**Product:** automatic gantry-type pallet wrapping line with top sheet dispenser, stretch wrapper, strapper, roller conveyor and guard fence

**Who needs it and why**
- Packing halls that ship bagged and boxed goods. Rain and dust get in from above, and loads shift on the lorry.
- One operator should only have to load film and strap.

**What it must do**
- Lay a sheet over the load, overhanging at least 200 mm on every side, then wrap and strap it.
- Pallets 1,200 x 1,000 mm, long side along the line; loads 600 to 1,800 mm high with pallet, up to 1,200 kg.
- 15 pallets an hour.
- Stretch film at least doubles in length before it reaches the load.
- Nothing that hangs over the load may sink when power or air fails.

**What it must fit**
- Roller tops 480 mm above the floor, as elsewhere in the hall; fork-lift at the exit.
- Sheet film: 1,524 mm wide, 280 mm roll, 70 kg, 76 mm core.
- Stretch film: 500 mm wide, 76 mm core.
- PET strap: 16 mm, coil core 406 x 150 mm.
- 400 V three-phase, 8.3 kW connected; air at 6 bar.

**Site**
- Space 17.5 m long, 4.6 m wide with doors shut, 4.2 m high. No pit.
- Indoor, dusty: IP54.
- Installed mass up to 6 t, set down in units that a 1.5 t fork-lift can handle.
- Safeguards placed to ISO 13855.

**Business**
- 20 lines a year.
- Works cost aim: €110,000 without the control cabinet.
- Built by a steel fabrication and machine shop. No dies or moulds made for this product.

**Design reasoning**

**Three jobs on one conveyor**

The loads differ in height by 1,200 mm, so every station has to find the top of the load. At 15 an hour, each has four minutes. I put sheet, wrap and strap in a row, so that three pallets are worked on at once and the slowest station sets the pace.

For the sheet, either the load rises to a fixed film head or the head comes down. A lift table would raise 11.8 kN of load from rollers only 480 mm up, without a pit. A film carriage weighs, by my estimate, 470 kg with a full roll, or 4.6 kN. The carriage moves.

Four columns would support it at both ends, but double the columns, rails and chains. I choose two columns at the front, with the carriage reaching back over the pallet. The price is a tipping moment. With the centre of mass at most about 1.2 m behind the columns, it is 4.6 x 1.2 = 5.5 kN m.

For wrapping, a rotating arm would leave the load still, but needs a bearing and a frame overhead. A turntable stands on the floor, so I turn the load and hold it from above.

**Hanging a carriage from one end**

Each column is two 180 x 80 x 4 tubes with a 140 mm groove between them, where guide rollers and chain run. The rollers stand 550 mm apart in height, so each loaded one takes 5.5 / 0.55 / 2 = 5 kN. On a 52 mm tyre, 24 mm wide, that is about 550 MPa in straight line contact, and nearer 800 with a crowned tyre. Mild steel starts to yield at about 1.8 x 235 = 420 MPa, so the rails are 450 HB wear steel, welded in warm. The carriage's side rails are 120 x 60 x 4 tube. Even if they take the whole moment, each sees 2.75 kN m / 40 cm³, or 69 MPa.

One shaft drives a 10B chain on each side, which keeps the carriage level. The gearmotor gives 280 N m on a 48.2 mm sprocket radius: 5.8 kN against 4.6, at 7 m/min. Lifting takes 4.6 kN x 0.118 m/s = 540 W. A 0.75 kW motor through a 1:60 worm, at about 60% efficiency, would give only 450 W, so I buy a parallel-shaft unit. The shaft is three keyed lengths in clamp couplings. Nothing on it is welded, and a journal can be drawn out through a hatch to free the gear unit.

The brake holds 10 x 60 = 600 N m where 220 are needed. Besides that, a spring shoots a bolt into a notched bar on each column whenever the air is dumped.

**Drawing and cutting the sheet**

A trolley fetches the film's edge and pulls it over the load. Driven on one side, a 1.75 m wide trolley would rack, so a cross shaft drives chains on both. The worm gearmotor's 39 N m on a 38.6 mm radius gives 1 kN. One 32 mm cylinder shuts both geared jaws with about 480 N x 37.5 mm = 18 N m. Two more clamp the web.

A travelling knife would need a carriage of its own. A 0.8 mm hot wire on two swinging levers cuts the full width in one stroke. It grows about 10 mm when hot, so springs keep it taut.

The 70 kg roll lies at the carriage's rear. A hoist sets its spindle on a sloping ramp, and it rolls down into its acetal cradles and into mesh with the unwind pinion. The motor pays film into a slack loop, so the trolley never has to start the roll.

**A turntable without a pit**

Roller tops at 480 mm fix the stack: base 200, slewing ring 55, hub 15 and spars 60 bring me to 330, where the conveyor frames begin. The ring is rated for 15 kN m. Even the whole 11.8 kN on the outermost roller, 0.76 m out, makes 9. A conveyor gearmotor turns it through 20 and 100 teeth: 80 x 5 = 400 N m before losses, at 9.3 rpm. A full load has about 245 kg m², so it reaches speed in a second or two.

Full-width rollers at the deck's ends would foul the neighbours. Two short idle ones at each end keep the deck within a 948 mm radius, with the neighbours 953 from the axis. Only its pallet guides reach further, and they swing above the neighbours' covers.

One mast carries two chain lifts of the same kind, each with 80 N m / 38.6 mm = 2 kN. One lifts the film carriage, about 110 kg. The other carries the presser arm. Pressing with the motor would need force control; instead, a 700 mm steel platen floats in the arm, lies on the load with its own 30 kg and turns with it.

Gears of 50 and 20 teeth between two equal rollers stretch the film 2.5 times. The fast roller delivers 65 m/min, and a load corner passes at 46.

**Strap**

The strap must pass under the pallet, so two conveyor sections stand 40 mm apart with a 30 mm chute between them. A bought head hangs on a beam from two ropes. The winch pulls 80 N m / 36.5 mm = 2.2 kN, far more than the beam weighs, but it belongs to the conveyor's motor family.

**Twenty lines a year**

The cost aim and the ban on dies decide the making. The seven floor sections are alike: 19 bought rollers at 101.6 mm, which is eight chain pitches, so one long chain meshes with all of them instead of 18 short loops. A section's 80 N m gives 2 kN at the roller surface, and the turntable deck's 39 N m gives 1 kN; a full pallet at 5% rolling resistance needs 0.6.

Frames, covers and tracks are laser cut and folded with an inside radius equal to the sheet thickness. Columns, posts and most beams are sawn tube, mostly 3 to 5 mm thick, which keeps the mass down; closed ones get vents where needed. Plates are laser cut, with bearing seats reamed. Most shafts are sawn from bar, then keyed or pinned; hubs and wheels are turned, gears hobbed. Sensor stalks come off the tube bender at 75 mm radius. The two reel dishes are spun in aluminium with 10 mm corner radii, as a press tool would never pay. Large cut edges are broken by 0.3 mm so that paint holds.

I buy gearmotors, chains, bearings, cylinders, valves, sensors, mesh, slewing ring and strapping head.

**Cables, assembly, service**

Each motor has one hybrid cable to a socket panel, either at the portal or at the strapper. A cable chain feeds the carriage, a smaller one the trolley, and a slip ring with an air joint the deck.

The left column is anchored first. The carriage slides into it, the right column goes over the carriage, and the top beam is lowered between them. Then come chains, conveyor, turntable, mast, strapper and fence. Slots and jack screws take up chain wear, and hatches reach the anchors and the mast's motors.

**Check against the brief**

The model still lacks the changes called for below: the added spring bolts and the strapper's air line, and the higher screen or extra distance at the corner by the dispenser.

- **Load height, 600 to 1,800 mm: met.** Over the rollers, the sheet's plane goes from 380 to 2,180, the presser from 460 to 2,040, the strapping head from 500 to 2,020, and the stretch film from 50 below to 2,030 above. The slack loop hangs lowest: at its threaded depth, with the carriage fully up, it clears a 1,800 load by about 165 mm. The loop sensor has to hold that depth while a load passes.
- **Load, 1,200 kg: met** by the drives and slewing ring as worked above, but not shown for the conveyor frames and rollers. The axle slots weaken the frames, so stress and fatigue have to be worked out before both are load-tested.
- **Overhang, 200 mm: to be tested.** On a central pallet the sheet leaves 262 at each side, and 250 at each end if it is 1,700 mm long. A pallet more than 62 mm off the middle would miss the target at one side, and guides like the turntable's, 1,160 mm apart, would let it go 80. So on the three sections up to and under the dispenser the guides are lined to 1,060 mm apart. They hold the pallet within 30 mm, which leaves 262 - 30 = 232, so the sheet may stray 32 mm sideways. Lengthwise, the pallet may stop 50 mm out. Slanted ends take in a pallet up to 75 mm off. Whether sheet and pallet keep to these limits, and whether the rollers push a full pallet past the slants, is to be tested.
- **15 an hour: met by calculation.** About 15 turns take 97 s and the transfer 15 s; with clamping and pressing, the wrapper needs under three minutes.
- **Film stretch: met,** 2.5 times.
- **No sinking: met by calculation** while the brakes hold. The presser's carries 4 x 50 / 0.0386 = 5.2 kN and the winch's 8 x 30 / 0.0365 = 6.6 kN, against the 2 and 2.2 kN that their motors lift, but neither has a second catch. People go inside the fence to load film and strap, so before release the presser and the film carriage each need a spring bolt like the dispenser's, and the strapping beam one at each end, all out before the door unlocks. Bolts and notches have to be worked out for the drop, and the strapper needs an air line. If the lift's brake fails, the carriage can drop about 75 mm before a bolt seats. The bolts' strength for that drop has to be calculated, and whether they catch it at speed is to be tested.
- **Rollers, film and strap: met as drawn,** with roller tops at 480 mm, a 1,524 x 280 mm sheet roll and a 500 mm stretch roll on 76 mm cores, and a 406 x 150 mm strap core.
- **Fork-lift: not shown.** It reaches through the exit curtain, whose muting has to be designed for that.
- **One operator: not shown.** The cycle runs by itself, but a hoist for the 70 kg roll has to be chosen and loading by one person tried.
- **Space: met,** 15.7 x 4.15 x 3.8 m.
- **Mass: met by estimate,** 4.9 t; the turntable, the heaviest unit, is about 650 kg.
- **Power: missed.** The ratings alone add up to 8.3 kW, with 7.64 kW of motors, 0.16 for the wire and 0.5 for the strapping head; motor losses and the small 24 V loads come on top. So the controller lets only the dispenser's lift and the presser run with the eight conveyors: 4.22 + 0.75 + 0.37 = 5.34 kW, or 7.6 at an assumed 70% efficiency. The 24 V supply adds up to 0.55, which makes a draw of about 8.2 kW. That is too close to 8.3 on an assumed efficiency: it needs the makers' figures, and if they are worse, the lift must wait for the conveyors too. With the conveyors standing, all the rest is 3.42 + 0.66 = 4.08 kW and draws less. The waits fit in the four minutes, of which the wrapper leaves over one. Will the buyer accept this limit on the draw, or provide a larger supply?
- **IP54: to be tested.** Gearmotors are IP55, but the strapping head, feeder, light curtains, height grid, door lock, dump valves and the catch cylinders' reed switches carry no rating. Their makers have to confirm IP54, or they need covers.
- **ISO 13855: missed at the corner** by the dispenser. The carriage's front beam passes only about 80 mm beyond the corner post's axis, too close for a light curtain, so a full panel shuts the side there. But the beam also passes about 65 mm behind the mesh next to the post, and rises above the 2 m fence, where it could catch an arm laid over the top. Before release the corner needs a higher, closed screen or more distance, which has to be worked out. Entry and exit await measured stopping times.
- **Cost: not costed.** Parts and hours still have to be priced against the €110,000. Like sections, shared gearmotors and the absence of dies serve it.

design.py (build123d, millimetres) builds the pieces and their assembly, and ends with product, the parts list, where each made piece names the folder of its shop programs. Its other words: bodies: what moves as one, the first standing still; joins: how the copies of a body hold; joints: a tree, each at 0 in the pose drawn; stops: copies that meet at the end of a range; loops: pins that close a linkage; couples: gears, screws, belts and cables; cables: drawn only; order: each copy with the way it comes from, and how far; show: about six seconds of the product at work; stands: false if it is held, hung or bolted down; mounted: what a wall, door or bench holds; slings: cloth or cord fast to two bodies; carries: the load of its use; yearly: how many are made in a year; spec: the ratings, loads, sizes and flows of such a product; drives: what moves each axis; tools: tool points with their payload. Part 1 of 8:

FILE: design.py
"""Pallet wrapping line: top sheet dispenser on a two-column portal, turntable stretch wrapper, strapper, roller conveyor and guard fence.

x runs across the line, y along it, z up. The portal's front face is y = 0.
"""
import math
from collections import defaultdict, namedtuple

from build123d import *


# ---------------------------------------------------------------- standard parts
CLEAR = {4: 4.5, 5: 5.5, 6: 6.6, 8: 9, 10: 11, 12: 13.5, 16: 18}  # clearance holes, ISO 273
Chain = namedtuple("Chain", "pitch roller inner link width height tooth screw")  # link: over an inner link; screw: what fits a bush
CHAIN_10B = Chain(15.875, 10.16, 9.65, 13.3, 19.6, 14.7, 9.1, 5)  # ISO 606
CHAIN_08B = Chain(12.7, 8.51, 7.75, 11.3, 17, 11.8, 7.2, 4)
TEETH, ROLLER_TEETH = 19, 14
ANCHOR_PITCHES = 5  # between a chain's two ends
CHAIN_OFF = 33  # from a motor plate to its chain
IDLER_BORE, IDLER_W = 16, 18.3
Flanged = namedtuple("Flanged", "bore seat rim hub high flange middle start long grub screw")
UCF208 = Flanged(40, 80, 51.8, 100, 36, 16, 21, 2, 49.2, 43.2, 8)
UCFL205 = Flanged(25, 52, 33.7, 68, 27, 14, 16, 1.7, 34.1, 30.8, 6)
UCF_BOLTS = [(a, b) for a in (-51, 51) for b in (-51, 51)]
UCFL_BOLTS = [(0, -49.5), (0, 49.5)]
Worm = namedtuple("Worm", "stand half width offset flange circle thread shaft key")
WORM_30 = Worm(60, 40, 56, 30, 80, 68, 6, 14, 5)
WORM_50 = Worm(90, 60, 84, 50, 105, 85, 8, 25, 8)
WORM_SHAFT_L, LONG_SHAFT_L, HOLLOW_D, HOLLOW_Z, HOLLOW_SCREW_Z = 45, 60, 40, (-146, -44), -139
IEC_56, IEC_71, IEC_80 = 110, 138, 156  # over the fan cowls
KEYS = {14: (5, 5, 3), 25: (8, 7, 4), 40: (12, 8, 5)}  # DIN 6885 by shaft: width, height, depth in the shaft
CYL_SIDE, CYL_L, CYL_NOSE, CYL_STUD, CYL_PORT = 47, 74, 7, 19, 8.2  # ISO 21287, 32 x 30
STROKE = 25  # jaws and clamp shut with stroke to spare, so that the air presses their rubber
CYL_BOLTS = [(a, b) for a in (-16.25, 16.25) for b in (-16.25, 16.25)]
CATCH_CYL_L, CATCH_STROKE = 69, 25  # ISO 21287, 32 x 25, single-acting
ROUND_PIVOT, ROUND_NOSE, ROUND_STUD, ROUND_STROKE = 126, 28, 22, 50  # ISO 6432, 25 x 50
ROUND_PORTS = (-8.5, -105.5)
G18, G18_PITCH = 9.73, 0.907  # G1/8 air port
CLEVIS_L = 60  # DIN 71752 G10 x 40, from its face to its pin
BUFFER = 30
TAB_L, TAB_W, TAB_T, TAB_HOLE = 80, 45, 10, 28
COLLAR_D, COLLAR_W = 45, 16  # DIN 705, bore 30
ROD_BUSH_D, ROD_BUSH_L, ROD_BUSH_FLANGE, ROD_BUSH_T, ROD_BUSH_CIRCLE, ROD_BUSH_SINK = 45, 64, 74, 10, 60, 6.1  # sizes of an LMF30
HUB_HOLES, HUB_SOCKETS, SENSOR_HUB_X = (-50, 50), (-26, 0, 26), 560  # sensor distributors
GROMMET_D = 42
Lug = namedtuple("Lug", "hole ring t neck barrel length")
LUG_M4, LUG_M6 = Lug(4.3, 8, 0.8, 7, 3.9, 5), Lug(6.5, 11, 1, 10, 5.6, 6)  # DIN 46234
RIVET_NUT_D, RIVET_NUT_HEAD = 9, 1.5  # M6 with a flat head
SWITCH_L, SWITCH_W, SWITCH_H, SWITCH_HOLES = 80, 26, 25, (-10, 10)
STATION, STATION_WALL, STATION_HOLES = (68, 68, 53), 2.5, [(-20, -27), (20, 27)]  # boxes of the fixed buttons
TUMBLER, EDGE_BREAK = 300, 0.3  # cut pieces under the first length are tumbled; the edges of larger ones are brushed off by the second before they are coated

# ---------------------------------------------------------------- portal
HALF, HEIGHT = 1000, 3600  # half the clear width
COL_W, COL_D, COL_TUBE, COL_WALL, COL_CAP = 180, 300, 80, 4, 4
MID = COL_D / 2
GROOVE = MID - COL_TUBE  # half the gap between a column's two tubes
WEB_X = 160
FOOT_T, FOOT_X, FOOT_Y = 20, (-60, 270), 290
FOOT_ANCHORS = [(x, y) for x in (-25, 125) for y in (-262, 262)]
COL_L = HEIGHT - FOOT_T - COL_CAP
GUSSET_X, GUSSET_W, GUSSET_BASE, GUSSET_H, GUSSET_LEAN, GUSSET_T = 56, 116, 82, 700, 6, 4
GUIDE_W, GUIDE_T, GUIDE_X, GUIDE_Z = 40, 8, 30, (760, 3230)
BEAM_Z, BEAM_H, BEAM_T, BEAM_LIP = 3280, 270, 4, 50
END_Z, END_T, PAD_T, PAD_Y = 3222, 15, 15, 110
BEAM_BOLTS, LUG_H = (3250, 3576), 64
BEAM_X = HALF - PAD_T - END_T
LIFT_DOWN, LIFT_UP = 650, 1150
SHAFT_D, SHAFT_Z, SHAFT_X, LIFT_CHAIN_X = 40, 3450, 1086, 1075
LIFT_SPAN = 174.5 * CHAIN_10B.pitch  # every loop has an even number of pitches, its anchor counted in
GEAR_W, GEAR_D, MOTOR_RISE = 120, 160, 230
GEAR_BOLTS = [(a, b) for a in (-50, 50) for b in (-85, 120)]
GEAR_BUSH_D, GEAR_BUSH_OUT = 22, 1.5  # rubber bushes take the gear unit's torque and let it follow the shaft
COUPLING_X, COUPLING_D, COUPLING_L, SHORT_KEY, LONG_KEY = 450, 65, 90, 28, 50
GEAR_KEY_X, SPROCKET_KEY_X, COUPLING_KEY_OFF = BEAM_X - GEAR_W / 2, LIFT_CHAIN_X - 11, COUPLING_L / 4
BRIDGE_X, BRIDGE_H, BRIDGE_T, JACK_X, JACK_L, LIFT_STUD_D = 20, 130, 15, 46, 80, 50
NOTCH_PITCH, NOTCH_X, NOTCH, NOTCHES = 75, 100, (26, 50), range(-9, 17)
WINDOW, WINDOW_Y, SHAFT_WINDOW_W = (48, 200), 38, 100  # service windows in the webs
WINDOW_SCREWS = [(a * WINDOW_Y, b * (WINDOW[1] / 2 + 12)) for a in (-1, 1) for b in (-1, 1)]
SLIM_X, SLIM_L, SLIM_Z, SLIM_SCREWS = 1118, 425, (962, 2690), (-195, 195)  # rails of the travel switches
SLIM_T, SWITCH_PLATE_T = 10, 4
SWITCH_SEAT = SLIM_T + SWITCH_PLATE_T
JUNCTION, JUNCTION_UP, JUNCTION_HOLES = (135, 155, 80), 380, [(-40, -55), (40, 55)]
SOCKET_X, SOCKET_PANEL_W, SOCKET_PANEL_Z = 1150, 120, (730, 1235)  # where the cabinet's cables plug in
POWER_SOCKETS, SIGNAL_SOCKETS = [[(y, 800 + 45 * k) for k in range(10)] for y in (35, 90)]
SOCKET_EARTHS = [(y, 755) for y in (30, 65, 100)]  # cabinet, carriage and conveyor

# ---------------------------------------------------------------- carriage
RAIL_X, RAIL_W, RAIL_Z, RAIL_H, RAIL_Y = 918, 60, 1600, 120, (-100, 2390)
RAIL_TOP, RAIL_MID = RAIL_Z + RAIL_H, RAIL_X + RAIL_W / 2
CROSS_BEAM, FRONT_X, FRONT_Y = 80, 985, -200
FRONT_BOLTS = [(-15, 17), (15, 17)]
CLIP_X = [144 * k for k in range(-4, 5)]
SHOE_X, SHOE_T, SHOE_W, SHOE_Z = RAIL_X + RAIL_W, 15, 260, (1545, 2050)
SHOE_OUT = SHOE_X + SHOE_T
TYRE_D, TYRE_W, TYRE_Z, TYRE_OFF, ECCENTRIC, ECCENTRIC_D = 52, 24, (1465, 2015), 4.3, 1, 24  # stud track rollers NUKRE 52
TYRE_Y = GROOVE - GUIDE_T - TYRE_D / 2
TYRE_PAD_W, TYRE_PAD_T, HORN_Z, TYRE_PAD_Z = 116, 20, (1435, 1680), (1960, SHOE_Z[1])
SIDE_PADS = [(y, z) for y in (-110, 110) for z in (1570, 2015)]
SIDE_PAD_D, SIDE_PAD_L, SIDE_PAD_KEY, SIDE_PAD_PLAY = 24, 18, 10, 0.5  # M24 x 1.5
PLATE_T, THICK_T = 8, 12
INNER_X = RAIL_X - PLATE_T  # inner face of saddles and head plates
ANCHOR_Z, FORK_W = 1765, 30
CATCH_Z, CATCH_D, CATCH_L = 1880, 25, 111
TOP_ROLLER, TIE_BAR, TIE_COLLARS = (-5, 1962), (190, 1933), (-405, 106)
ROLLER_D, ROLLER_X, PLUG_HEAD = 50, 860, 28
CROSS_D, CROSS_X, CROSS_Z, TROLLEY_CHAIN_X = 70, 865, 1775, 902
STUB_X, STUB_PIN, STUB_KEY = (835, 1028), 884, 913
TROLLEY_SPAN = 155.5 * CHAIN_08B.pitch
TRACK_W, TRACK_H, TRACK_T, TRACK_Y = 30, 60, 3, (-95, 1965)
TROLLEY_SWITCH_Y = (60, 1860)
REAR_Y = RAIL_Y[1] - CROSS_BEAM / 2
RAIL_IN, RAIL_OUT = -45, 2235  # cable holes below and above

# ---------------------------------------------------------------- trolley and jaws
FILM_Z, FILM_W, FILM_T = 1510, 1524, 0.08  # 60 inch film
TRAVEL, JAW_OPEN = 1800, 36
TROLLEY_X, TROLLEY_T, TROLLEY_Y = 875, 10, (-80, 135)
WHEEL_D, WHEEL_W, WHEEL_Y = 53, 28.5, (-55, 100)
WHEEL_Z = RAIL_Z + TRACK_T + WHEEL_D / 2
TROLLEY_ANCHOR_Y, SMALL_ANCHOR_BOLTS = 235, (-18, 18)
BRACKET_X, BRACKET_Y, BRACKET_W, BRACKET_Z = 815, 30, 85, (1518, 1654)
TROLLEY_BEAM = 50
TROLLEY_BEAM_AT = (BRACKET_Y + TROLLEY_BEAM / 2, 1635)
GUARD_X, GUARD_T, GUARD_Z, GUARD_SCREWS = 868, 2, (1521, 1608), [(-32, 1596), (32, 1540)]
JAW_Y, JAW_BAR, JAW_W, JAW_T, JAW_X, RUBBER, RUBBER_W = 101.5, 25, 100, 10, 856, 5, 25
JAW_BAR_X = TROLLEY_X - 1.5
JAW_GRUB_X = JAW_BAR_X - 22  # set screws hold the pivot pins
JAW_MODULE, JAW_TEETH, JAW_GEAR_W = 2.5, 22, 18.5
JAW_RISE = JAW_MODULE * JAW_TEETH / 2
JAW_SCREWS = (-800, -480, -160, 160, 480, 800)
JAW_ARM = 37.5  # from the upper jaw's axis up to the cylinder's
JAW_ROD_Z = FILM_Z + JAW_RISE + JAW_ARM
SENSOR_Z, SENSOR_HOLES = 1565, (-12, 12)
TOP_EYE_TURN = 50

# ---------------------------------------------------------------- clamp, cutter and roll
TABLE_Y, TABLE_W, TABLE_H, TABLE_X = 2000, 60, 40, 770
CLAMP_Y, CLAMP_X, CLAMP_T, CLAMP_BAR = TABLE_Y + TABLE_W / 2, 400, 5, (40, 25, 1530)
CLAMP_TOP = FILM_Z + RUBBER + CLAMP_BAR[1]
CLAMP_SEAT = CLAMP_TOP + STROKE + CYL_NOSE
CUTTER, CUTTER_X, CUTTER_R, CUTTER_REST, CUTTER_SWING, CRANK = (2100, 1535), 850, 140, 50, 60, 49
CUTTER_PIN_X, WIRE_X, SPRING_L = 882, 892, 19
ROLL, ROLL_D, CORE_D, SPINDLE_D, SPINDLE_X = (2150, 2110), 280, 76, 30, 880
LOOP_Z, LOOP_W = 1296, 80
DROP_Y = ROLL[0] + ROLL_D / 2
IDLERS = [(DROP_Y - ROLLER_D / 2, 1560), (DROP_Y - LOOP_W - ROLLER_D / 2, FILM_Z - ROLLER_D / 2)]
LOOP_EYE, LOOP_EYE_X = (DROP_Y - LOOP_W / 2, 1492), 600  # the sensor hangs in the loop and measures its depth
DRAG_BAR, DRAG_BAR_LIFT, FELT_T = (10, 30), 10, 8
DRAG_BAR_Z, DRAG_BAR_PIN_X = FILM_Z + FILM_T + FELT_T, INNER_X - 4
POST_X, POST, STAND_Z, STAND_TOP, STAND_BEAM = 807, 50, RAIL_TOP + TAB_T, 2250, 70
STAND_FOOT, STAND_BOLTS = 100, [(a, b) for a in (-38, 38) for b in (-20, 20)]
CRADLE_X, CRADLE_T, CRADLE_LEAN = POST_X + POST / 2, 20, 45
CRADLE_SCREWS, CAP_U, CAP_H, RAMP_V = [(-16, -32), (16, -32)], 32, 26, 85
CONE_MODULE, CONE_TEETH, CONE_HUB, DRAW_X, DRAW_W, DRAW_R = 2, 38, 21, 790, 15, 24
UNWIND_MODULE, PINION_TEETH, WHEEL_TEETH, UNWIND_W, UNWIND_X = 3, 50, 60, 20, 804
UNWIND_GAP = UNWIND_MODULE * (PINION_TEETH + WHEEL_TEETH) / 2
BACKLASH = 0.25

# ---------------------------------------------------------------- electrics on the carriage
PANEL_T, FLAG_T = 8, 3
PANEL_BOLTS = [(1003, 1680), (1037, 1680)]
BOX, BOX_AT, BOX_HOLES = (170, 200, 90), (1211, 1400), [(-45, -50), (45, 75)]
VALVES_AT, VALVES_HOLES = (1165, 1712), (-66, 66)
PANEL_WAY, AIR_INLET_X = (1235, 1610), 1224
PANEL_EARTH, FOOT_EARTH, MAST_EARTH, LEG_EARTHS = (1304, 1655), (225, -200), (-300, 185), [(50, -27), (50, 27)]
REGULATOR_AT, REGULATOR_HOLES = (1285, 1690), (-24, 24)
FLAG_X, FLAG_Z, FLAG_H, FLAG_HOLES = 1185, 1520, 95, [(1160, 1545), (1160, 1590)]
Drag = namedtuple("Drag", "w h r link links band end screw holes")  # cable chains; end: from the last link to the screws
DRAG, DRAG_X, DRAG_BEND_Z = Drag(120, 40, 100, 52, (10, 15), 8, 25, 6, (-25, 25)), 1275, 1000
DRAG_ENDS = [DRAG_BEND_Z + DRAG.link * n + DRAG.end for n in DRAG.links]  # screws of the moving and the fixed end
DRAG_Y = FRONT_Y + DRAG.h / 2 + DRAG.r
DRAG_BACK = DRAG_Y + DRAG.r + DRAG.h / 2 + PLATE_T
TOW, TOW_BEND_Y, TOW_T = Drag(36, 20, 50, 30, (31, 1), 4, 18, 4, (-8, 8)), 350, 4  # the trolley's, on the left rail
TOW_ENDS = [TOW_BEND_Y + TOW.link * n + TOW.end for n in TOW.links]  # screws of the fixed and the moving end
TOW_TOP = RAIL_TOP + 2 * TOW.r + TOW.h

# ---------------------------------------------------------------- conveyor
CONVEYOR_TOP, CONVEYOR_D, CONVEYOR_L = 480, 80, 1150
CONVEYOR_PITCH = 8 * CHAIN_08B.pitch  # the chain's upper run meshes with every roller
AXLE_Z = CONVEYOR_TOP - CONVEYOR_D / 2
LEG, LEG_IN, LEG_ANCHOR, TIE_Z, SOLE_T = 40, 105, 50, 225, 8
Bed = namedtuple("Bed", "name length axles legs screws stations guard span slope take_up")


def bed(name, rollers, screws, stations, guard, span, slope, take_up):
    """A conveyor section. Cover screws, stalk stations and guard screws lie to both sides of its middle; its drive chain spans so many pitches."""
    length = rollers * CONVEYOR_PITCH
    rows = [sorted({length / 2 + s * y for s in (-1, 1) for y in row}) for row in (screws, stations, guard)]
    return Bed(name, length, [CONVEYOR_PITCH * (k + 0.5) for k in range(rollers)], (LEG_IN, length - LEG_IN), *rows, span * CHAIN_08B.pitch, slope, take_up)


HOLDER_STATION, GUIDE_SCREWS = 380, (-500, 0, 500)
FIXED = bed("", 19, (*GUIDE_SCREWS, 880), (50, 150, 350, 450, 600, 745, 860), (0, 730), 20, 55, (195, 265))
DECK = bed("Deck", 12, GUIDE_SCREWS, (HOLDER_STATION,), (), 12, 45, (195, 352))
LINE_START, TURN_Y, FAR_Y, STRAP_GAP = -3314, 3430, 6334, 40  # the wrapper's axis; the strap's plane, and the gap there
EXIT_START = FAR_Y + STRAP_GAP / 2 + FIXED.length
SECTIONS = [(LINE_START, (350,)), (LINE_START + FIXED.length, (-150,)), (LINE_START + 2 * FIXED.length, (-745, -50)),
            (FAR_Y - STRAP_GAP / 2 - FIXED.length, (-860, -450)), (FAR_Y + STRAP_GAP / 2, (860,)),
            (EXIT_START, ()), (EXIT_START + FIXED.length, ())]  # each with its start and the stations in use
TO_TURNTABLE, GUIDED_SECTION = 2, 4
FRAME_X, FRAME_Z, FRAME_LIP, FRAME_T = {1: 670, -1: 588}, 330, 50, 4  # inner faces of the right and left frame
COVER_X, COVER_T, COVER_SCREW_X = 580, 2.5, 32
PALLET_GUIDE_L, PALLET_GUIDE_W, PALLET_GUIDE_H, PALLET_GUIDE_WALL, GUIDE_PAD_T = 1680, {1: 120, -1: 50}, 25, 2, 6
LINING_W, LINING_T, LINING_NOSE, LINING_LEAD = 50, 20, 5, 300  # brings the guides before the turntable to 1060 apart
ROW_X, DRIVE_PLATE_T, WEAR_STRIP, WEAR_STRIP_L = (605, 640), 10, (20, 5), 6 * CONVEYOR_PITCH
DRIVE_GUARD_T, DRIVE_GUARD_LIP, DRIVE_GUARD_Z = 2, 36, 20
END_GUARD_T, END_GUARD_TOP, INFILL_X, INFILL_Y, INFILL_H, INFILL_T = 2, 470, (745, 1530), -2860, 540, 2.5
EXIT_GUARD_X, EXIT_GUARD_Y, EXIT_GUARD_H = (-770, 875), EXIT_START + 2 * FIXED.length + 35, 500
STALK_D, STALK_WALL, STALK_R, STALK_OUT, STALK_Z, STALK_T, STALK_HOLES = 30, 2, 75, 160, (385, 775), 6, (-28, 28)
EYE_Z, EYE_RISE, EYE_SIDE = {1: 690, -1: 735}, 30, 30
MUTING_STATIONS, MUTING_Z, MUTING_TOP = (-745, -450), 610, 650  # two beams at the pallet's deck cross just behind the entry curtain
EXIT_STATIONS, MUTING_OUT = (350, 600), 110  # two parallel beams lie before the exit curtain, on stalks that stay inside the fence

# ---------------------------------------------------------------- turntable and film holder, from the wrapper's axis
BASE_X, BASE_W, BASE_H, BASE_T, BASE_WALL = (-1375, 750), 1460, 200, 6, 4
BASE_RIBS, BASE_WAYS, BASE_WAY_D, BASE_HATCH = (-750, -110, 110), (0, 430), 70, (400, -380)
BASE_FOOT_X, BASE_FOOT_Y, BASE_EARTH = 40, 670, (-900, 690)
RING_MODULE, RING_TEETH, TURN_TEETH, TURN_GEAR_W, TURN_GEAR_Z = 5, 100, 20, 30, 241
RING_BORE, RING_RACE, RING_H, RING_RISE, RING_CIRCLES = 300, 398, 55, 10, (340, 445)
TURN_DRIVE_X = RING_MODULE * (RING_TEETH + TURN_TEETH) / 2
SLIP_D, SLIP_L, SLIP_FLANGE_T, SLIP_CIRCLE, SLIP_ROTOR_D, SLIP_BORE, SLIP_SCREWS = 90, 110, 6, 112, 60, 24, [(0, -21), (0, 21)]
DECK_BEAM, DECK_TIE_Y, DECK_SPAR_X, DECK_HUB_D, DECK_HUB_T = (80, 60, 4), 560, 100, 490, 15
HOME_SWITCH, HOME_WAY, HOME_DOG_Y, HOME_GAP = (55, -435), (5, -451), -387, 4  # a dog under the deck stands over a switch when the deck is in line
NOSE_L, NOSE_X, NOSE_Y = 950, 485, [DECK.length / 2 + y for y in DECK.axles[:2]]  # short idle rollers keep the deck's corners inside its circle
HOLDER_X, HOLDER_Z, HOLDER_T, UPRIGHT_X, UPRIGHT_W, UPRIGHT_Z, HOLDER_VALVE_Z = -705, 448, 10, -830, 50, (230, 570), 520
GRIPPER, GRIPPER_AXES, GRIPPER_HOLES = (64, 84, 130), 20, [(a, b) for a in (-20, 20) for b in (-103, -53)]  # from the fingers' axes
FINGER_W, FINGER_Z, FINGER_SCREWS, FINGER_PAD, FINGER_SWING = 44, (21, 242), (31, 51), (20, 110, 3), 90
KNIFE_T, KNIFE_SCREWS = 1.5, (150, 220)

# ---------------------------------------------------------------- wrapper's mast and load presser, from the mast's face and the wrapper's axis
MAST_X, MAST_W, MAST_FRONT, MAST_REAR, MAST_TOP, MAST_FOOT, MAST_T = -1690, 500, -435, 150, 3240, FOOT_T, 6
MAST_CAP, MAST_BACK, MAST_SKIN = 10, 4, 2
MAST_L = MAST_TOP - MAST_FOOT - MAST_CAP
MAST_ANCHORS = [(x, y) for x in (-470, 160) for y in (MAST_FRONT - 55, MAST_REAR + 55)]
MAST_DRIVE_Z, MAST_SPAN, MAST_TRACK_Z = 1500, 145.5 * CHAIN_08B.pitch, (1220, 3450)
MAST_TRACK_W, MAST_TRACK_H, MAST_TRACK_T = 32, 62, 4
TONGUE_W, TONGUE_TOP = 220, 3525  # the face and the presser's tracks go on above the cap
HATCH, HATCH_X, HATCH_Z, HATCH_SCREWS = (300, 520), -185, (490, 1340, 2500), [(a, b) for a in (-120, 120) for b in (-272, 272)]
SLIDE_Z, SLIDE_H, SLIDE_Y, SLIDE_X, SLIDE_WHEELS, SLIDE_ANCHOR = 2663, 540, 55, (6, 150), (45, 495), 350
SLIDE_BACK = CHAIN_OFF + TROLLEY_CHAIN_X - TROLLEY_X - TROLLEY_T
PRESS_DOWN, PRESS_UP = 1350, 230  # the pad goes from 460 to 2040 over the rollers
ARM, ARM_Z, NOSE_H, NOSE_T = 80, 2795, 122, 10
PRESS_ROD_Z, PLATEN_D, PLATEN_HUB_L, PLATEN_PIN_Z = (2320, 3065), 700, 50, 37
LOW_STOP_Z, TOP_STOP_Z = SLIDE_Z - PRESS_DOWN - BUFFER, SLIDE_Z + SLIDE_H + PRESS_UP + BUFFER
TOP_STOP_BOLTS = [(y, TOP_STOP_Z + 40) for y in (-40, 40)]
SLIDE_FLAG_Z, SLIDE_FLAG_H, SLIDE_FLAG_SCREWS, MAST_SWITCH_Y = 230, 60, (86, 102), -125
MAST_SWITCH_Z = [SLIDE_Z + SLIDE_FLAG_Z + z for z in (-PRESS_DOWN - 15, PRESS_UP + 15)]  # each is made 15 mm before the buffer
CONDUIT_AT, FILM_CONDUIT_AT, CONDUIT_HOLE, MAST_WAY_Z, MAST_BOX_Z = (122, 2510), (-60, 1650), 30, 115, 915
MAST_AIR_X, MAST_AIR_Z = -430, (900, 1040)  # regulator and inlet valve of the film holder

# ---------------------------------------------------------------- wrapper's film carriage, from the mast's face and the middle of its tracks
FILM_LIFT = (-285, -850)  # its lift is the presser's, this much nearer and lower
SPINE_Y, SPINE_T, FLOOR_Z, ROOF_Z = (-195, 70), 6, 381, 1078
ROOF_END, ROOF_D, APRON_T, APRON_X, APRON_Z, TOE_X, TOE_Z = 605, 180, 4, 453, 285, (412, 564), (400, 527)
STRETCH_MODULE, STRETCH_TEETH, STRETCH_W, STRETCH_GEAR_Z = 3, (50, 20), 20, 1150  # the film leaves 2.5 times as long
FAST_ROLLER, GAUGE_ROLLER, GAUGE_D = (483, -105), (580, -135), 30
SLEEVED_D = 76  # the stretch rollers over their rubber sleeves
STRETCH_ROLLERS = [(FAST_ROLLER[0] - STRETCH_MODULE * sum(STRETCH_TEETH) / 2, FAST_ROLLER[1]), FAST_ROLLER]
HOOD_X, HOOD_TOP, HOOD_T, HOOD_SCREWS = (290, 600), 1179, 4, (310, 580)
EYE_BAR_X, EYE_BAR_W, EYE_BAR_Z, EYE_ARM, EYE_BAR_HOLES = 535, 50, (1095, 1445), (170, 80), (1115, 1155)
STRETCH_ROLL, STRETCH_ROLL_D, STRETCH_ROLL_Z, STRETCH_FILM_W, CORE_PLUG_T = (464, 125), 200, 430, 500, 10
TAIL_Z = (600, 670)  # the film's edges in the holder

# ---------------------------------------------------------------- strapper on the far portal, from the strap's plane
FAR_X, FAR_H, FAR_LEG, FAR_BEAM, FAR_WALL = 1120, 2870, 140, 120, 3
FAR_IN, FAR_OUT, FAR_BEAM_Z = FAR_X - FAR_LEG / 2, FAR_X + FAR_LEG / 2, FAR_H - COL_CAP - FAR_BEAM
FAR_GUSSET_W, FAR_GUSSET_BASE, FAR_GUSSET_H, FAR_GUSSET_LEAN = 110, 70, 260, 12
FAR_ANCHORS = [(x, y) for x in (-60, 60) for y in (-185, 185)]
ROPE_D, ROPE_X, ROPE_END_X, STRAP_UP, STRAP_DOWN = 3, 470, 505, 220, 1300  # the head's sole goes from 500 to 2020 over the rollers
WINCH, WINCH_X, WINCH_FACE = ((CROSS_D + ROPE_D) / 2, 2675), (-1010, 1030), -1221
ROPE_PAY = math.radians(WINCH[0])  # for each degree of the winch
HANGER_X, HANGER_W, HANGER_T, HANGER_BOLTS = (-630, 310), 100, 20, [(y, FAR_BEAM_Z - 17 - WINCH[1]) for y in (-32, 32)]
WINCH_BRACKET_T, WINCH_BRACKET_Z, WINCH_BRACKET_BOLTS = 6, (2610, 2715, 2830), [(x, z) for x in (-1150, -1090) for z in (2740, 2805)]
CHUTE_W, CHUTE_H, CHUTE_WALL, SIDE_CHUTE_WALL, CHUTE_Z = 30, 25, 3, 2.5, (425, 2545)
CORNER_R, CORNER_T, CORNER_CHEEK_T, CORNER_BOLTS, CORNER_PLAY = 200, 20, 2, [(45, 11), (85, 11)], 0.5
SOLE_Z, STRAP_BEAM, STRAP_BEAM_END, STRAP_SWITCH, STRAP_BUFFER_Y = 2280, 60, 1021, (30, 2560), -47
STRIKER_Z = CHUTE_H + (STRAP_BEAM - TAB_T) / 2  # over the head's sole
STRAP_STOPS = (SOLE_Z + STRIKER_Z - STRAP_DOWN - BUFFER, SOLE_Z + STRIKER_Z + TAB_T + STRAP_UP + BUFFER)
HEAD_X, HEAD_H, HEAD_BOLTS = 200, 115, [(y, z) for y in (-42, 42) for z in (45, 95)]
REEL, REEL_Y, REEL_D, DISH, DISH_T, REEL_HUB_D, REEL_HUB_T = (-1495, 1365), -162, 640, (360, 400, 25), 2, 130, 20
COIL_D, COIL_CORE, COIL_W, REEL_CIRCLE = 600, 406, 150, 96  # a standard coil of strap
REEL_BAR, REEL_POST_X, REEL_ARM_Z = 60, -1580, (660, REEL[1])
BOARD_X, BOARD_Z, BOARD_T = (-1535, -1110), (345, 1040), 5
BOARD_Y = -FAR_LEG / 2 - BOARD_T
Hat = namedtuple("Hat", "x z deep")  # folded covers, by their walls
FEED_COVER, STORE, HAT_T, HAT_LIP = Hat((-1510, -1365), (350, 1035), 105), Hat((-1320, -1135), (380, 1025), 30), 2, 22
FEEDER_AT, FEEDER_HOLES, STRAP_SLOT_Z = (-1440, 850), [(-35, -130), (35, 130)], (940, 960)
FAR_SOCKET_X = -1150  # where the cabinet's cables for wrapper, strapper and exit plug in
PLUGS, FAR_PLUGS = {"Power": 10, "Signal": 7}, {"Power": 8, "Signal": 10}  # on the two panels; the other sockets are spare

# ---------------------------------------------------------------- fence
FENCE_H, FENCE_GAP, FENCE_POST, FENCE_TUBE, FENCE_WALL, MESH, MESH_WIRE = 2000, 150, 60, 25, 1.5, 40, 3
POST_WALL, POST_CAP = 3, 10
POST_ROOM = FENCE_POST + 2 * RIVET_NUT_HEAD  # between two panels
PANEL_H = 1830
WIDE, NARROW, ENTRY, MIDDLE = 1280, 340, 610, 1110  # panel widths
PANEL_W = {"Wide": WIDE, "Narrow": NARROW, "Entry": ENTRY, "Middle": MIDDLE}
FENCE_SCREWS = (200, 280, 1020, 1110, 1820, 1900)
CLEAT = (44, 130, 5)
SLEEVE_D, SLEEVE_L, SLEEVE_HOLE = 10, 24, 10.5
STOP_Z, RESET_Z, FAR_STOP_POST = 1400, 1200, 5  # fixed buttons on the outside of the fence
RIGHT_X, RIGHT_Y, RIGHT_PANELS, LEFT_X, LEFT_Y, LEFT_PANELS = 1640, -3310, 9, -930, -3200, 5
POST_ANCHORS, POLE_ANCHORS = [[(x * a, y * b) for a in (-1, 1) for b in (-1, 1)] for x, y in ((63, 48), (43, 43))]
CORNER_W, CORNER_SHIFT = 100, 30
CORNER = (LEFT_X + CORNER_SHIFT, LEFT_Y + WIDE + NARROW + MIDDLE + 3 * POST_ROOM)
CURTAIN_POST, CURTAIN_POST_H, ENTRY_SCREWS = (-850, -2955), 1930, (620, 1480)
CURTAIN_POST_D, CURTAIN_POST_WALL, POLE_D, POLE_WALL, BAND_Z = 55, 2.5, 32, 5, 1395
RECEIVER_POST = (1490, CURTAIN_POST[1] - 54)  # across the whole entry
EXIT_POSTS = (-816, 11980), (980, 11980 - 54)  # the exit curtain's sender, and its receiver
DOOR_GAP, HINGE_D, HINGE_L, HINGE_Z, DOOR_SWING = 10, 16, 40, (450, 1650), 90
LOCK_Z, LOCK_PLATE_T, LOCK_LAP, LOCK_X, HANDLE_X, LOCK_SCREWS = 1200, 4, 18, 10, -45, (-55, 55)
POLE, POLE_L, STRIP_SCREWS, POLE_BANDS = (905, -3022), 2310, (1060, 2260), (1185, 2100)

# ---------------------------------------------------------------- materials and finishes
STEEL, SHAFT_STEEL, ALLOY, ACETAL, GALVANISED = "mild steel S235", "steel C45", "aluminium 6061-T6", "acetal (POM)", "galvanised steel DX51D"
STRONG_STEEL = "structural steel S355"
BLUE, ORANGE, YELLOW = "#1c3f86 paint", "#dc4a26 paint", "#d2ab1e paint"
SLATE, CHARCOAL = "#6f7a78 paint", "#35363a paint"
HOT_DIP, CHROME, OILED = "galvanised steel", "chrome", "bright steel"
ZINC, BLACKENED, ANODISED, GREY = "zinc steel", "blackened steel", "anodised aluminium", "#9ba19c plastic"

# ================================================================ shared features
PIECES = {}
X, Y, Z = Vector(1, 0, 0), Vector(0, 1, 0), Vector(0, 0, 1)
SIDES = (-1, 1)
UP, DOWN = (Align.CENTER, Align.CENTER, Align.MIN), (Align.CENTER, Align.CENTER, Align.MAX)


def made(name, material, finish, **more):
    """Enters a piece that the shop makes in the list of pieces."""
    PIECES[name] = {"folder": name.lower().replace(" ", "_"), "material": material, "finish": finish, **more}
    return lambda function: function


def bought(name, sold_as, material, finish, grams, **more):
    """Enters a bought piece in the list of pieces."""
    PIECES[name] = {"bought": sold_as, "material": material, "finish": finish, "grams": grams, **more}
    return lambda function: function


def thread(d, start, end, male=False, pitch=None):
    coarse = {4: 0.7, 5: 0.8, 6: 1, 8: 1.25, 10: 1.5, 12: 1.75, 16: 2}
    return {"male": male, "d": d, "pitch": pitch or coarse[d], "from": list(start), "to": list(end)}


def aim(at, z_dir, x_dir=None):
    """A place whose z points along z_dir."""
    return Location(Plane(at, x_dir=x_dir or (Y if abs(z_dir.X) > 0.5 else X), z_dir=z_dir))


def across(x, y, z):
    """A place whose z runs across the line; its sketch is in (y, z)."""
    return aim((x, y, z), X)


def facing(x, y, z):
    """A place whose z points up the line; its sketch is in (x, z)."""
    return aim((x, y, z), -Y)


def polar(radius, angle, centre=(0, 0)):
    return centre[0] + radius * math.cos(math.radians(angle)), centre[1] + radius * math.sin(math.radians(angle))


def shifted(points, a, b):
    return [(p + a, q + b) for p, q in points]


def pitch_radius(chain, teeth=TEETH):
    return chain.pitch / 2 / math.sin(math.pi / teeth)


def worm_bolts(worm, centre=(0, 0)):
    return [polar(worm.circle / 2, 45 + 90 * k, centre) for k in range(4)]


def sensor_holes(centre, turn=0):
    return [polar(r, turn, centre) for r in SENSOR_HOLES]


def holes(d, points):
    """Round holes in the open sketch."""
    with Locations(*points):
        Circle(d / 2, mode=Mode.SUBTRACT)


def patch(x0, x1, y0, y1, radius=0, mode=Mode.ADD):
    """A rectangle by its edges in the open sketch."""
    with Locations(((x0 + x1) / 2, (y0 + y1) / 2)):
        RectangleRounded(x1 - x0, y1 - y0, radius, mode=mode) if radius else Rectangle(x1 - x0, y1 - y0, mode=mode)


def block(x0, x1, y0, y1, z0, z1, mode=Mode.ADD):
    """A box by its faces in the open part."""
    with Locations(((x0 + x1) / 2, (y0 + y1) / 2, (z0 + z1) / 2)):
        Box(x1 - x0, y1 - y0, z1 - z0, mode=mode)


def drill(d, depth, way, points):
    """Holes in the open part, from the points along way."""
    with Locations(*[aim(p, way) for p in points]):
        Cylinder(d / 2, depth, align=UP, mode=Mode.SUBTRACT)


def boss(d, length, way, points):
    with Locations(*[aim(p, way) for p in points]):
        Cylinder(d / 2, length, align=UP)


def plate(x0, x1, y0, y1, t, *bores, radius=0):
    """A rectangular plate on z = 0; bores are (diameter, centres)."""
    with BuildPart() as part:
        with BuildSketch():
            patch(x0, x1, y0, y1, radius)
            for bore in bores:
                holes(*bore)
        extrude(amount=t)
    return part.part


def brushed(sheet):
    """A flat sheet or a sawn length with its cut edges broken on both faces."""
    with BuildPart() as part:
        add(sheet)
        levels = part.faces().filter_by(Plane.XY).group_by(Axis.Z)
        chamfer([edge for face in levels[0] + levels[-1] for edge in face.edges()
                 if not edge.is_closed or edge.length > TUMBLER or edge in face.outer_wire().edges()], EDGE_BREAK)
    return part.part


def break_cut(part, t):
    """Breaks the edges that the last cut left on both faces of the open part, a folded sheet of thickness t."""
    chamfer([edge for edge in part.edges(Select.NEW) if edge.length > t + EDGE_BREAK], EDGE_BREAK)


def shaped_plate(corners, t, *bores, radius=0):
    with BuildPart() as part:
        with BuildSketch() as outline:
            Polygon(*corners, align=None)
            if radius:
                fillet(outline.vertices(), radius)
            for bore in bores:
                holes(*bore)
        extrude(amount=t, dir=Z)
    return part.part


def box_tube(w, h, wall, length, *drilled):
    """A hollow section along z from 0; drilled are (diameter, depth, way, points)."""
    with BuildPart() as part:
        with BuildSketch():
            RectangleRounded(w, h, 2 * wall)
            RectangleRounded(w - 2 * wall, h - 2 * wall, wall, mode=Mode.SUBTRACT)
        extrude(amount=length)
        for row in drilled:
            drill(*row)
    return part.part


def channel_path(w, h, t):
    """The middle line of a folded channel, its back on y = 0."""
    half = (h - t) / 2
    return [(-half, w), (-half, t / 2), (half, t / 2), (half, w)]


def channel(w, h, wall, length, *drilled):
    """A rolled channel along z from 0, its back on y = 0."""
    with BuildPart() as part:
        with BuildSketch():
            patch(-w / 2, w / 2, 0, h)
            patch(wall - w / 2, w / 2 - wall, wall, h, mode=Mode.SUBTRACT)
        extrude(amount=length)
        for row in drilled:
            drill(*row)
    return part.part


def flat_bar(w, h, length, *drilled):
    with BuildPart() as part:
        Box(w, h, length, align=UP)
        for row in drilled:
            drill(*row)
    return part.part


def round_bar(d, length, *drilled, wall=0):
    with BuildPart() as part:
        with BuildSketch():
            Circle(d / 2)
            if wall:
                Circle(d / 2 - wall, mode=Mode.SUBTRACT)
        extrude(amount=length)
        for row in drilled:
            drill(*row)
    return part.part


def turned(outside, inside=(), *drilled):
    """A turned piece about z; outside and inside are (diameter, z) with z rising."""
    inside = inside or [(0, outside[0][1]), (0, outside[-1][1])]
    with BuildPart() as part:
        with BuildSketch(Plane.XZ):
            Polygon(*[(d / 2, z) for d, z in [*outside, *reversed(inside)]], align=None)
        revolve(axis=Axis.Z)
        for row in drilled:
            drill(*row)
    return part.part


def bore(d, z0, z1, lead=0.5):
    """The inside of a turned piece: a plain bore with a lead-in at each end."""
    return [(d + 2 * lead, z0), (d, z0 + lead), (d, z1 - lead), (d + 2 * lead, z1)]


def plain_shaft(d, length):
    return [(d - 2, 0), (d, 1), (d, length - 1), (d - 2, length)]


def base_tap(d, pitch, depth):
    return d, depth, Z, [(0, 0, 0)]


def folded(path, t, length, *drilled):
    """Sheet bent square along the middle line path, with an inside radius of t, along z from 0."""
    points = [Vector(*p) for p in path]
    normals = [Z.cross((b - a).normalized()) * (t / 2) for a, b in zip(points, points[1:])]
    offsets = [normals[0], *[a + b for a, b in zip(normals, normals[1:])], normals[-1]]
    large = max(length, *[abs(c) for p in points for q in points for c in p - q]) >= TUMBLER
    with BuildPart() as part:
        with BuildSketch() as section:
            Polygon(*[p - o for p, o in zip(points, offsets)], *[p + o for p, o in zip(points[::-1], offsets[::-1])], align=None)
            for k in range(1, len(points) - 1):
                inward = offsets[k] * math.copysign(1, normals[k - 1].cross(normals[k]).Z)
                fillet(section.vertices().sort_by_distance(points[k] + inward)[0], t)
                fillet(section.vertices().sort_by_distance(points[k] - inward)[0], 2 * t)
            if large:
                chamfer([corner for end in (points[0], points[-1]) for corner in section.vertices().sort_by_distance(end)[:2]], EDGE_BREAK)
        extrude(amount=length, dir=Z)
        if large:
            chamfer([edge for edge in part.edges().filter_by(Plane.XY) if edge.length > t], EDGE_BREAK)
        for row in drilled:
            drill(*row)
    return part.part


def keyway(shaft, z, length):
    """The room of a DIN 6885 A key in a shaft along z, open to +y."""
    width, height, depth = KEYS[shaft]
    with BuildPart() as room:
        with BuildSketch(Plane((0, shaft / 2 - depth, z), x_dir=Z, z_dir=Y)):
            SlotOverall(length, width)
        extrude(amount=height)
    return room.part


def key_top(shaft):
    """From a shaft's axis to the top of its key."""
    return shaft / 2 + KEYS[shaft][1] - KEYS[shaft][2]


def hub_keyway(shaft, z0, z1):
    block(-KEYS[shaft][0] / 2, KEYS[shaft][0] / 2, 0, key_top(shaft) + 0.3, z0, z1, Mode.SUBTRACT)


def tooth_gaps(module, teeth):
    """The gaps of a 20 degree involute spur gear; a tooth points along +x."""
    pitch = module * teeth / 2
    base, root, tip = pitch * math.cos(math.radians(20)), pitch - 1.25 * module, pitch + module + 0.2

    def flank(r, side):
        roll = math.acos(min(base / r, 1))
        half_tooth = (math.pi * module / 2 - BACKLASH) / (2 * pitch) + math.tan(math.radians(20)) - math.radians(20) - math.tan(roll) + roll
        return polar(r, side * (180 / teeth - math.degrees(half_tooth)))

    start = max(base, root)
    with BuildSketch() as gap:
        with BuildLine():
            for side in SIDES:
                ThreePointArc(flank(start, side), flank((start + pitch) / 2, side), flank(pitch, side))
                ThreePointArc(flank(pitch, side), flank((pitch + tip) / 2, side), flank(tip, side))
                if root < base:
                    Line(flank(root, side), flank(base, side))
            Line(flank(root, -1), flank(root, 1))
            Polyline(flank(tip, -1), (tip + 1, 0), flank(tip, 1))
        make_face()
        if module > 3 and root < base:  # the hob leaves a fillet at a coarse pinion's root
            fillet(gap.vertices().sort_by(Axis.X)[:2], module / 2)
    with BuildSketch() as gaps:
        with PolarLocations(0, teeth, 180 / teeth):
            add(gap.sketch)
    return gaps.sketch


Gear = namedtuple("Gear", "module teeth width shaft hub long")  # hub: its diameter; long: its length beyond the teeth


def gear_blank(gear):
    """Outside and inside; the teeth lie below z = 0."""
    tip = gear.module * (gear.teeth + 2)
    return [(tip, -gear.width), (tip, 0), (gear.hub, 0), (gear.hub, gear.long - 1), (gear.hub - 2, gear.long)], bore(gear.shaft, -gear.width, gear.long)


def keyed_gear(gear):
    """A spur gear with a DIN 6885 keyway at +x and a set screw at +y."""
    key = KEYS[gear.shaft][0]
    with BuildPart() as part:
        add(turned(*gear_blank(gear), (6, gear.hub / 2, -Y, [(0, gear.hub / 2, gear.long / 2)])))
        extrude(tooth_gaps(gear.module, gear.teeth), amount=gear.width, dir=-Z, mode=Mode.SUBTRACT)
        block(0, key_top(gear.shaft) + 0.3, -key / 2, key / 2, -gear.width, gear.long, Mode.SUBTRACT)
    return part.part


def pinned_bar(length, pins, keys):
    """Bright bar, 25 h9, with holes for spring pins along x and keyways (middle, length)."""
    with BuildPart() as bar:
        add(round_bar(25, length, (6, 25, -X, [(12.5, 0, z) for z in pins])))
        for key in keys:
            add(keyway(25, *key), mode=Mode.SUBTRACT)
    return bar.part


# ================================================================ portal
@made("Foot plate", STEEL, BLUE)
def make_foot_plate():
    drains = [(COL_W / 2, s * PAD_Y) for s in SIDES]
    return brushed(plate(*FOOT_X, -FOOT_Y, FOOT_Y, FOOT_T, (20, FOOT_ANCHORS + drains), (6, [FOOT_EARTH]), radius=10))


@made("Column tube", STEEL, BLUE)
def make_column_tube():
    return box_tube(COL_W, COL_TUBE, COL_WALL, COL_L)


@made("Switch column tube", STEEL, BLUE)
def make_switch_column_tube():
    taps = [(SLIM_X - HALF - COL_W / 2, -COL_TUBE / 2, z + dz - FOOT_T) for z in SLIM_Z for dz in SLIM_SCREWS]
    return box_tube(COL_W, COL_TUBE, COL_WALL, COL_L, (4, COL_WALL, Y, taps))


@made("Column web", STEEL, BLUE)
def make_column_web():  # closes the groove; the lower windows reach the chain anchor, and a journal of the lift shaft is drawn through the upper
    with BuildPart() as web:
        with BuildSketch():
            patch(-GROOVE, GROOVE, 0, COL_L)
            with Locations(*[(s * WINDOW_Y, ANCHOR_Z - FOOT_T) for s in SIDES]):
                RectangleRounded(*WINDOW, 10, mode=Mode.SUBTRACT)
            with Locations((0, SHAFT_Z - FOOT_T)):
                RectangleRounded(SHAFT_WINDOW_W, WINDOW[1], 10, mode=Mode.SUBTRACT)
            for z in (ANCHOR_Z, SHAFT_Z):
                holes(4, shifted(WINDOW_SCREWS, 0, z - FOOT_T))
        extrude(amount=COL_WALL)
    return brushed(web.part)


@made("Column hatch", STEEL, BLUE)
def make_column_hatch():
    w, h = GROOVE - 6, WINDOW[1] / 2 + 24
    return plate(-w, w, -h, h, 2, (5, WINDOW_SCREWS), radius=8)


@made("Column cap", STEEL, BLUE)
def make_column_cap():
    return plate(0, COL_W, -COL_TUBE / 2, COL_TUBE / 2, COL_CAP, radius=2 * COL_WALL)


@made("Guide rail", "wear steel 450 HB", BLUE)
def make_guide_rail():  # its running face is left bare, and bears about 800 MPa under a roller
    return flat_bar(GUIDE_W, GUIDE_T, GUIDE_Z[1] - GUIDE_Z[0])


def gusset(base, height, lean):
    top = base - height * math.tan(math.radians(lean))
    return shaped_plate([(0, 0), (base, 0), (top, height), (0, height)], GUSSET_T)

@made("Gusset", STEEL, BLUE)
def make_gusset():
    return brushed(gusset(GUSSET_BASE, GUSSET_H, GUSSET_LEAN))


@made("Gusset face", STEEL, BLUE)
def make_gusset_face():
    return brushed(plate(-GUSSET_W / 2, GUSSET_W / 2, 0, GUSSET_H, GUSSET_T, (4, shifted(JUNCTION_HOLES, 0, JUNCTION_UP))))


@made("Beam pad", STEEL, BLUE)
def make_beam_pad():
    return brushed(plate(-28, 28, 0, HEIGHT - COL_CAP - END_Z, PAD_T, (12, [(0, z - END_Z) for z in BEAM_BOLTS])))


@made("Notched bar", STRONG_STEEL, BLUE)
def make_notched_bar():  # without air a catch bolt springs into a notch, or into the next one if the carriage sinks
    with BuildPart() as bar:
        with BuildSketch():
            patch(0, WEB_X - NOTCH_X, NOTCH_PITCH * (NOTCHES[0] - 1), NOTCH_PITCH * (NOTCHES[-1] + 1))
            with Locations(*[(0, NOTCH_PITCH * k) for k in NOTCHES]):
                RectangleRounded(2 * NOTCH[0], NOTCH[1], 4, mode=Mode.SUBTRACT)
        extrude(amount=THICK_T)
    return brushed(bar.part)


BRIDGE_TOP, LIFT_IDLER_Z = HORN_Z[0] - LIFT_DOWN - BUFFER - TAB_T, SHAFT_Z - LIFT_SPAN
LOW_BUFFER_X = SHOE_OUT + TYRE_PAD_T / 2 - HALF


@made("Idler bridge", STEEL, BLUE)
def make_idler_bridge():
    with BuildPart() as bridge:
        with BuildSketch():
            patch(-GROOVE, GROOVE, -BRIDGE_H, 0)
            with Locations((0, LIFT_IDLER_Z - BRIDGE_TOP - 5)):
                SlotCenterToCenter(20, CLEAR[16], rotation=90, mode=Mode.SUBTRACT)  # tensions the chain
        extrude(amount=BRIDGE_T)
    return bridge.part


@made("Idler tab", STEEL, BLUE)
def make_idler_tab():  # carries the lower buffer, and the jack screw that holds the idler down
    return plate(LOW_BUFFER_X - 17, JACK_X + 14, -40, 40, TAB_T, (8, [(LOW_BUFFER_X, 0)]), (10, [(JACK_X, 0)]), radius=4)


@made("Stop tab", STEEL, BLUE)
@made("Track stop", STEEL, ORANGE, folder="stop_tab")
def make_stop_tab():
    return plate(-TAB_L / 2, TAB_L / 2, -TAB_HOLE, TAB_W - TAB_HOLE, TAB_T, (8, [(0, 0)]))


@made("Cable chain bracket", STEEL, BLUE)
def make_cable_chain_bracket():
    return plate(HALF + COL_W - DRAG_X, DRAG.w / 2, -25, 25, PLATE_T, (6, [(x, 0) for x in DRAG.holes]), (5, [(AIR_INLET_X - DRAG_X + x, 0) for x in SENSOR_HOLES]))


@made("Socket panel", STEEL, BLUE)
def make_socket_panel():  # M20 x 1.5 for the sockets
    return brushed(plate(0, SOCKET_PANEL_W, *SOCKET_PANEL_Z, PLATE_T, (20, POWER_SOCKETS + SIGNAL_SOCKETS), (6, SOCKET_EARTHS)))


BEAM_PATH = [(BEAM_LIP, BEAM_T / 2), (BEAM_T / 2, BEAM_T / 2), (BEAM_T / 2, BEAM_H - BEAM_T / 2), (BEAM_LIP, BEAM_H - BEAM_T / 2)]


@made("Beam channel", STEEL, BLUE)
def make_beam_channel():
    return folded(BEAM_PATH, BEAM_T, 2 * BEAM_X)


@made("Beam deck", STEEL, BLUE)
def make_beam_deck():  # stops short of the gear unit
    return brushed(plate(-BEAM_X, BEAM_X - GEAR_W - 10, BEAM_LIP - MID, MID - BEAM_LIP, BEAM_T))


@made("Beam end plate", STEEL, BLUE)
def make_beam_end_plate():
    bolts = [(s * PAD_Y, z - SHAFT_Z) for s in SIDES for z in BEAM_BOLTS]
    return brushed(plate(-MID, MID, END_Z - SHAFT_Z, HEIGHT - SHAFT_Z, END_T, (60, [(0, 0)]), (14, UCF_BOLTS), (GEAR_BUSH_D, GEAR_BOLTS), (14.5, bolts)))


@made("Lifting lug", STEEL, BLUE)
def make_lifting_lug():
    return plate(-28, 28, 0, LUG_H, PLATE_T, (22, [(0, 40)]))


# The lift shaft is three lengths of ground bar, 40 h7, in two rigid couplings: nothing on it is welded. Its keyways (middle, length) are DIN 6885.
SHAFT_KEYS = [(z, SHORT_KEY) for z in (COUPLING_KEY_OFF, 2 * COUPLING_X - COUPLING_KEY_OFF)]
JOURNAL_KEYS = [(COUPLING_KEY_OFF, SHORT_KEY), (GEAR_KEY_X - COUPLING_X, LONG_KEY), (SPROCKET_KEY_X - COUPLING_X, SHORT_KEY)]


def keyed_bar(length, keys):
    with BuildPart() as shaft:
        Cylinder(SHAFT_D / 2, length, align=UP)
        for key in keys:
            add(keyway(SHAFT_D, *key), mode=Mode.SUBTRACT)
    return shaft.part


@made("Lift shaft", SHAFT_STEEL, OILED)
def make_lift_shaft():
    return keyed_bar(2 * COUPLING_X, SHAFT_KEYS)


@made("Lift shaft journal", SHAFT_STEEL, OILED)
def make_lift_shaft_journal():  # the gear unit fits either
    return keyed_bar(SHAFT_X - COUPLING_X, JOURNAL_KEYS)


def stud_profile(d, base):
    """An idler's stud: base, bearing seat and a DIN 471 groove."""
    end = base + IDLER_W
    return [(d - 1, 0), (d, 0.5), (d, base - 6), (22, base - 2), (22, base), (IDLER_BORE, base), (IDLER_BORE, end), (15.2, end),
            (15.2, end + 1.1), (IDLER_BORE, end + 1.1), (IDLER_BORE, end + 3), (15, end + 3.5)]


LIFT_REACH = LIFT_CHAIN_X - HALF - BRIDGE_X - BRIDGE_T
LIFT_STUD, LIFT_STUD_TAP = stud_profile(LIFT_STUD_D, LIFT_REACH - IDLER_W / 2), (16, 2, 28)
SHORT_STUD, STUD_TAP = stud_profile(30, CHAIN_OFF - IDLER_W / 2), (10, 1.5, 25)


@made("Lift idler stud", SHAFT_STEEL, BLACKENED)
def make_lift_idler_stud():
    return turned(LIFT_STUD, (), base_tap(*LIFT_STUD_TAP))


@made("Short idler stud", SHAFT_STEEL, BLACKENED)
def make_short_idler_stud():
    return turned(SHORT_STUD, (), base_tap(*STUD_TAP))


@made("Switch rail", ALLOY, ANODISED)
def make_switch_rail():
    steps = [(0, -SLIM_T / 2, SLIM_L / 2 + 25 * k) for k in range(-5, 6)]
    return flat_bar(20, SLIM_T, SLIM_L, (CLEAR[4], SLIM_T, Y, [(0, -SLIM_T / 2, SLIM_L / 2 + z) for z in SLIM_SCREWS]), (5, SLIM_T, Y, steps))


@made("Switch plate", STEEL, ZINC)
def make_switch_plate():
    out = FLAG_X - SLIM_X
    return plate(-10, out + 13, -40, 40, SWITCH_PLATE_T, (CLEAR[5], [(0, -25), (0, 25)]), (4, [(out, z - 18) for z in SWITCH_HOLES]), radius=3)


# ================================================================ carriage
@made("Side rail", STEEL, ORANGE)
def make_side_rail():
    taps = [(x, -RAIL_H / 2, RAIL_Y[1] - y) for x in SWITCH_HOLES for y in TROLLEY_SWITCH_Y]
    tow = [(x, RAIL_H / 2, RAIL_Y[1] - TOW_ENDS[0]) for x in TOW.holes]
    ways = [(GROMMET_D, 4, -s * Y, [(0, s * RAIL_H / 2, RAIL_Y[1] - y)]) for s, y in zip(SIDES, (RAIL_IN, RAIL_OUT))]
    return brushed(box_tube(RAIL_W, RAIL_H, 4, RAIL_Y[1] - RAIL_Y[0], (4, 4, Y, taps), (TOW.screw, 4, -Y, tow), *ways))


@made("Rail end plate", STEEL, ORANGE)
def make_rail_end_plate():
    return plate(-RAIL_W / 2, RAIL_W / 2, 0, RAIL_H, THICK_T, (10, FRONT_BOLTS), radius=8)


@made("Rear beam", STEEL, ORANGE)
def make_rear_beam():
    return box_tube(CROSS_BEAM, CROSS_BEAM, 5, 2 * RAIL_X)


@made("Stand pad", STEEL, ORANGE)
def make_stand_pad():
    return plate(-STAND_FOOT / 2, STAND_FOOT / 2, -30, 30, TAB_T, (8, STAND_BOLTS), radius=5)


FRONT_BUFFER = (TROLLEY_X + TROLLEY_T / 2, RAIL_TOP - CROSS_BEAM / 2)


@made("Front beam", STEEL, ORANGE)
def make_front_beam():
    half = CROSS_BEAM / 2
    studs = [(half, 0, FRONT_X + s * FRONT_BUFFER[0]) for s in SIDES]
    return brushed(box_tube(CROSS_BEAM, CROSS_BEAM, 4, 2 * FRONT_X, (10, 4, -X, studs), (4, 4, -Y, [(20, half, FRONT_X + x) for x in CLIP_X])))


@made("Front beam flange", STEEL, ORANGE)
def make_front_beam_flange():
    return plate(-RAIL_W / 2, RAIL_W / 2, 0, RAIL_H - 10, PLATE_T, (12, FRONT_BOLTS), radius=8)


@made("Front beam tail", STEEL, ORANGE)
def make_front_beam_tail():  # carries the valve panel
    return plate(0, 70, -30, 30, THICK_T, (8, [(x - FRONT_X, 0) for x, z in PANEL_BOLTS]))


TRACK_PATH = channel_path(TRACK_W, TRACK_H, TRACK_T)


@made("Track", STEEL, ORANGE)
def make_track():
    return folded(TRACK_PATH, TRACK_T, TRACK_Y[1] - TRACK_Y[0])


# The eccentrics stand in the middle of their throw, so that each guide roller can be set in or out.
TYRE_SEATS = {up: [(k * TYRE_Y, z - up * ECCENTRIC) for k in SIDES] for up, z in zip(SIDES, TYRE_Z)}
SIDE_PAD_THREADS = [thread(SIDE_PAD_D, (y, z - CROSS_Z, 0), (y, z - CROSS_Z, SHOE_T), pitch=1.5) for y, z in SIDE_PADS]


@made("Shoe plate", STEEL, ORANGE, threads=SIDE_PAD_THREADS)
def make_shoe_plate():
    with BuildPart() as shoe:
        with BuildSketch(Plane((0, -CROSS_Z, 0))):
            patch(-SHOE_W / 2, SHOE_W / 2, *SHOE_Z, 6)
            holes(44, TYRE_SEATS[1])  # let a socket reach the upper rollers' nuts
            holes(14, shifted(UCFL_BOLTS, 0, CROSS_Z))
            holes(40, [(0, CROSS_Z)])
            holes(CATCH_D + 2, [(0, CATCH_Z)])
            holes(28, shifted([TIE_BAR], -MID, 0))  # lets a socket reach the tie bar's bolt
            holes(5, shifted(CYL_BOLTS, 0, CATCH_Z))
            holes(SIDE_PAD_D, SIDE_PADS)
        extrude(amount=SHOE_T)
        for y, z in SIDE_PADS:  # set screws lock the side pads
            out = math.copysign(1, y)
            drill(6, SHOE_W / 2 - abs(y), -out * X, [(out * SHOE_W / 2, z - CROSS_Z, SHOE_T / 2)])
    return brushed(shoe.part)


def tyre_pad(heights, seats):
    return plate(-TYRE_PAD_W / 2, TYRE_PAD_W / 2, *[z - CROSS_Z for z in heights], TYRE_PAD_T, (ECCENTRIC_D, shifted(seats, 0, -CROSS_Z)), radius=5)


@made("Roller pad", STEEL, ORANGE)
def make_roller_pad():  # reamed seats of the upper rollers' eccentrics
    return tyre_pad(TYRE_PAD_Z, TYRE_SEATS[1])


@made("Roller horn", STEEL, ORANGE)
def make_roller_horn():  # sets the lower rollers 550 below the upper, so that each takes about 5 kN of the overhang
    return tyre_pad(HORN_Z, TYRE_SEATS[-1])
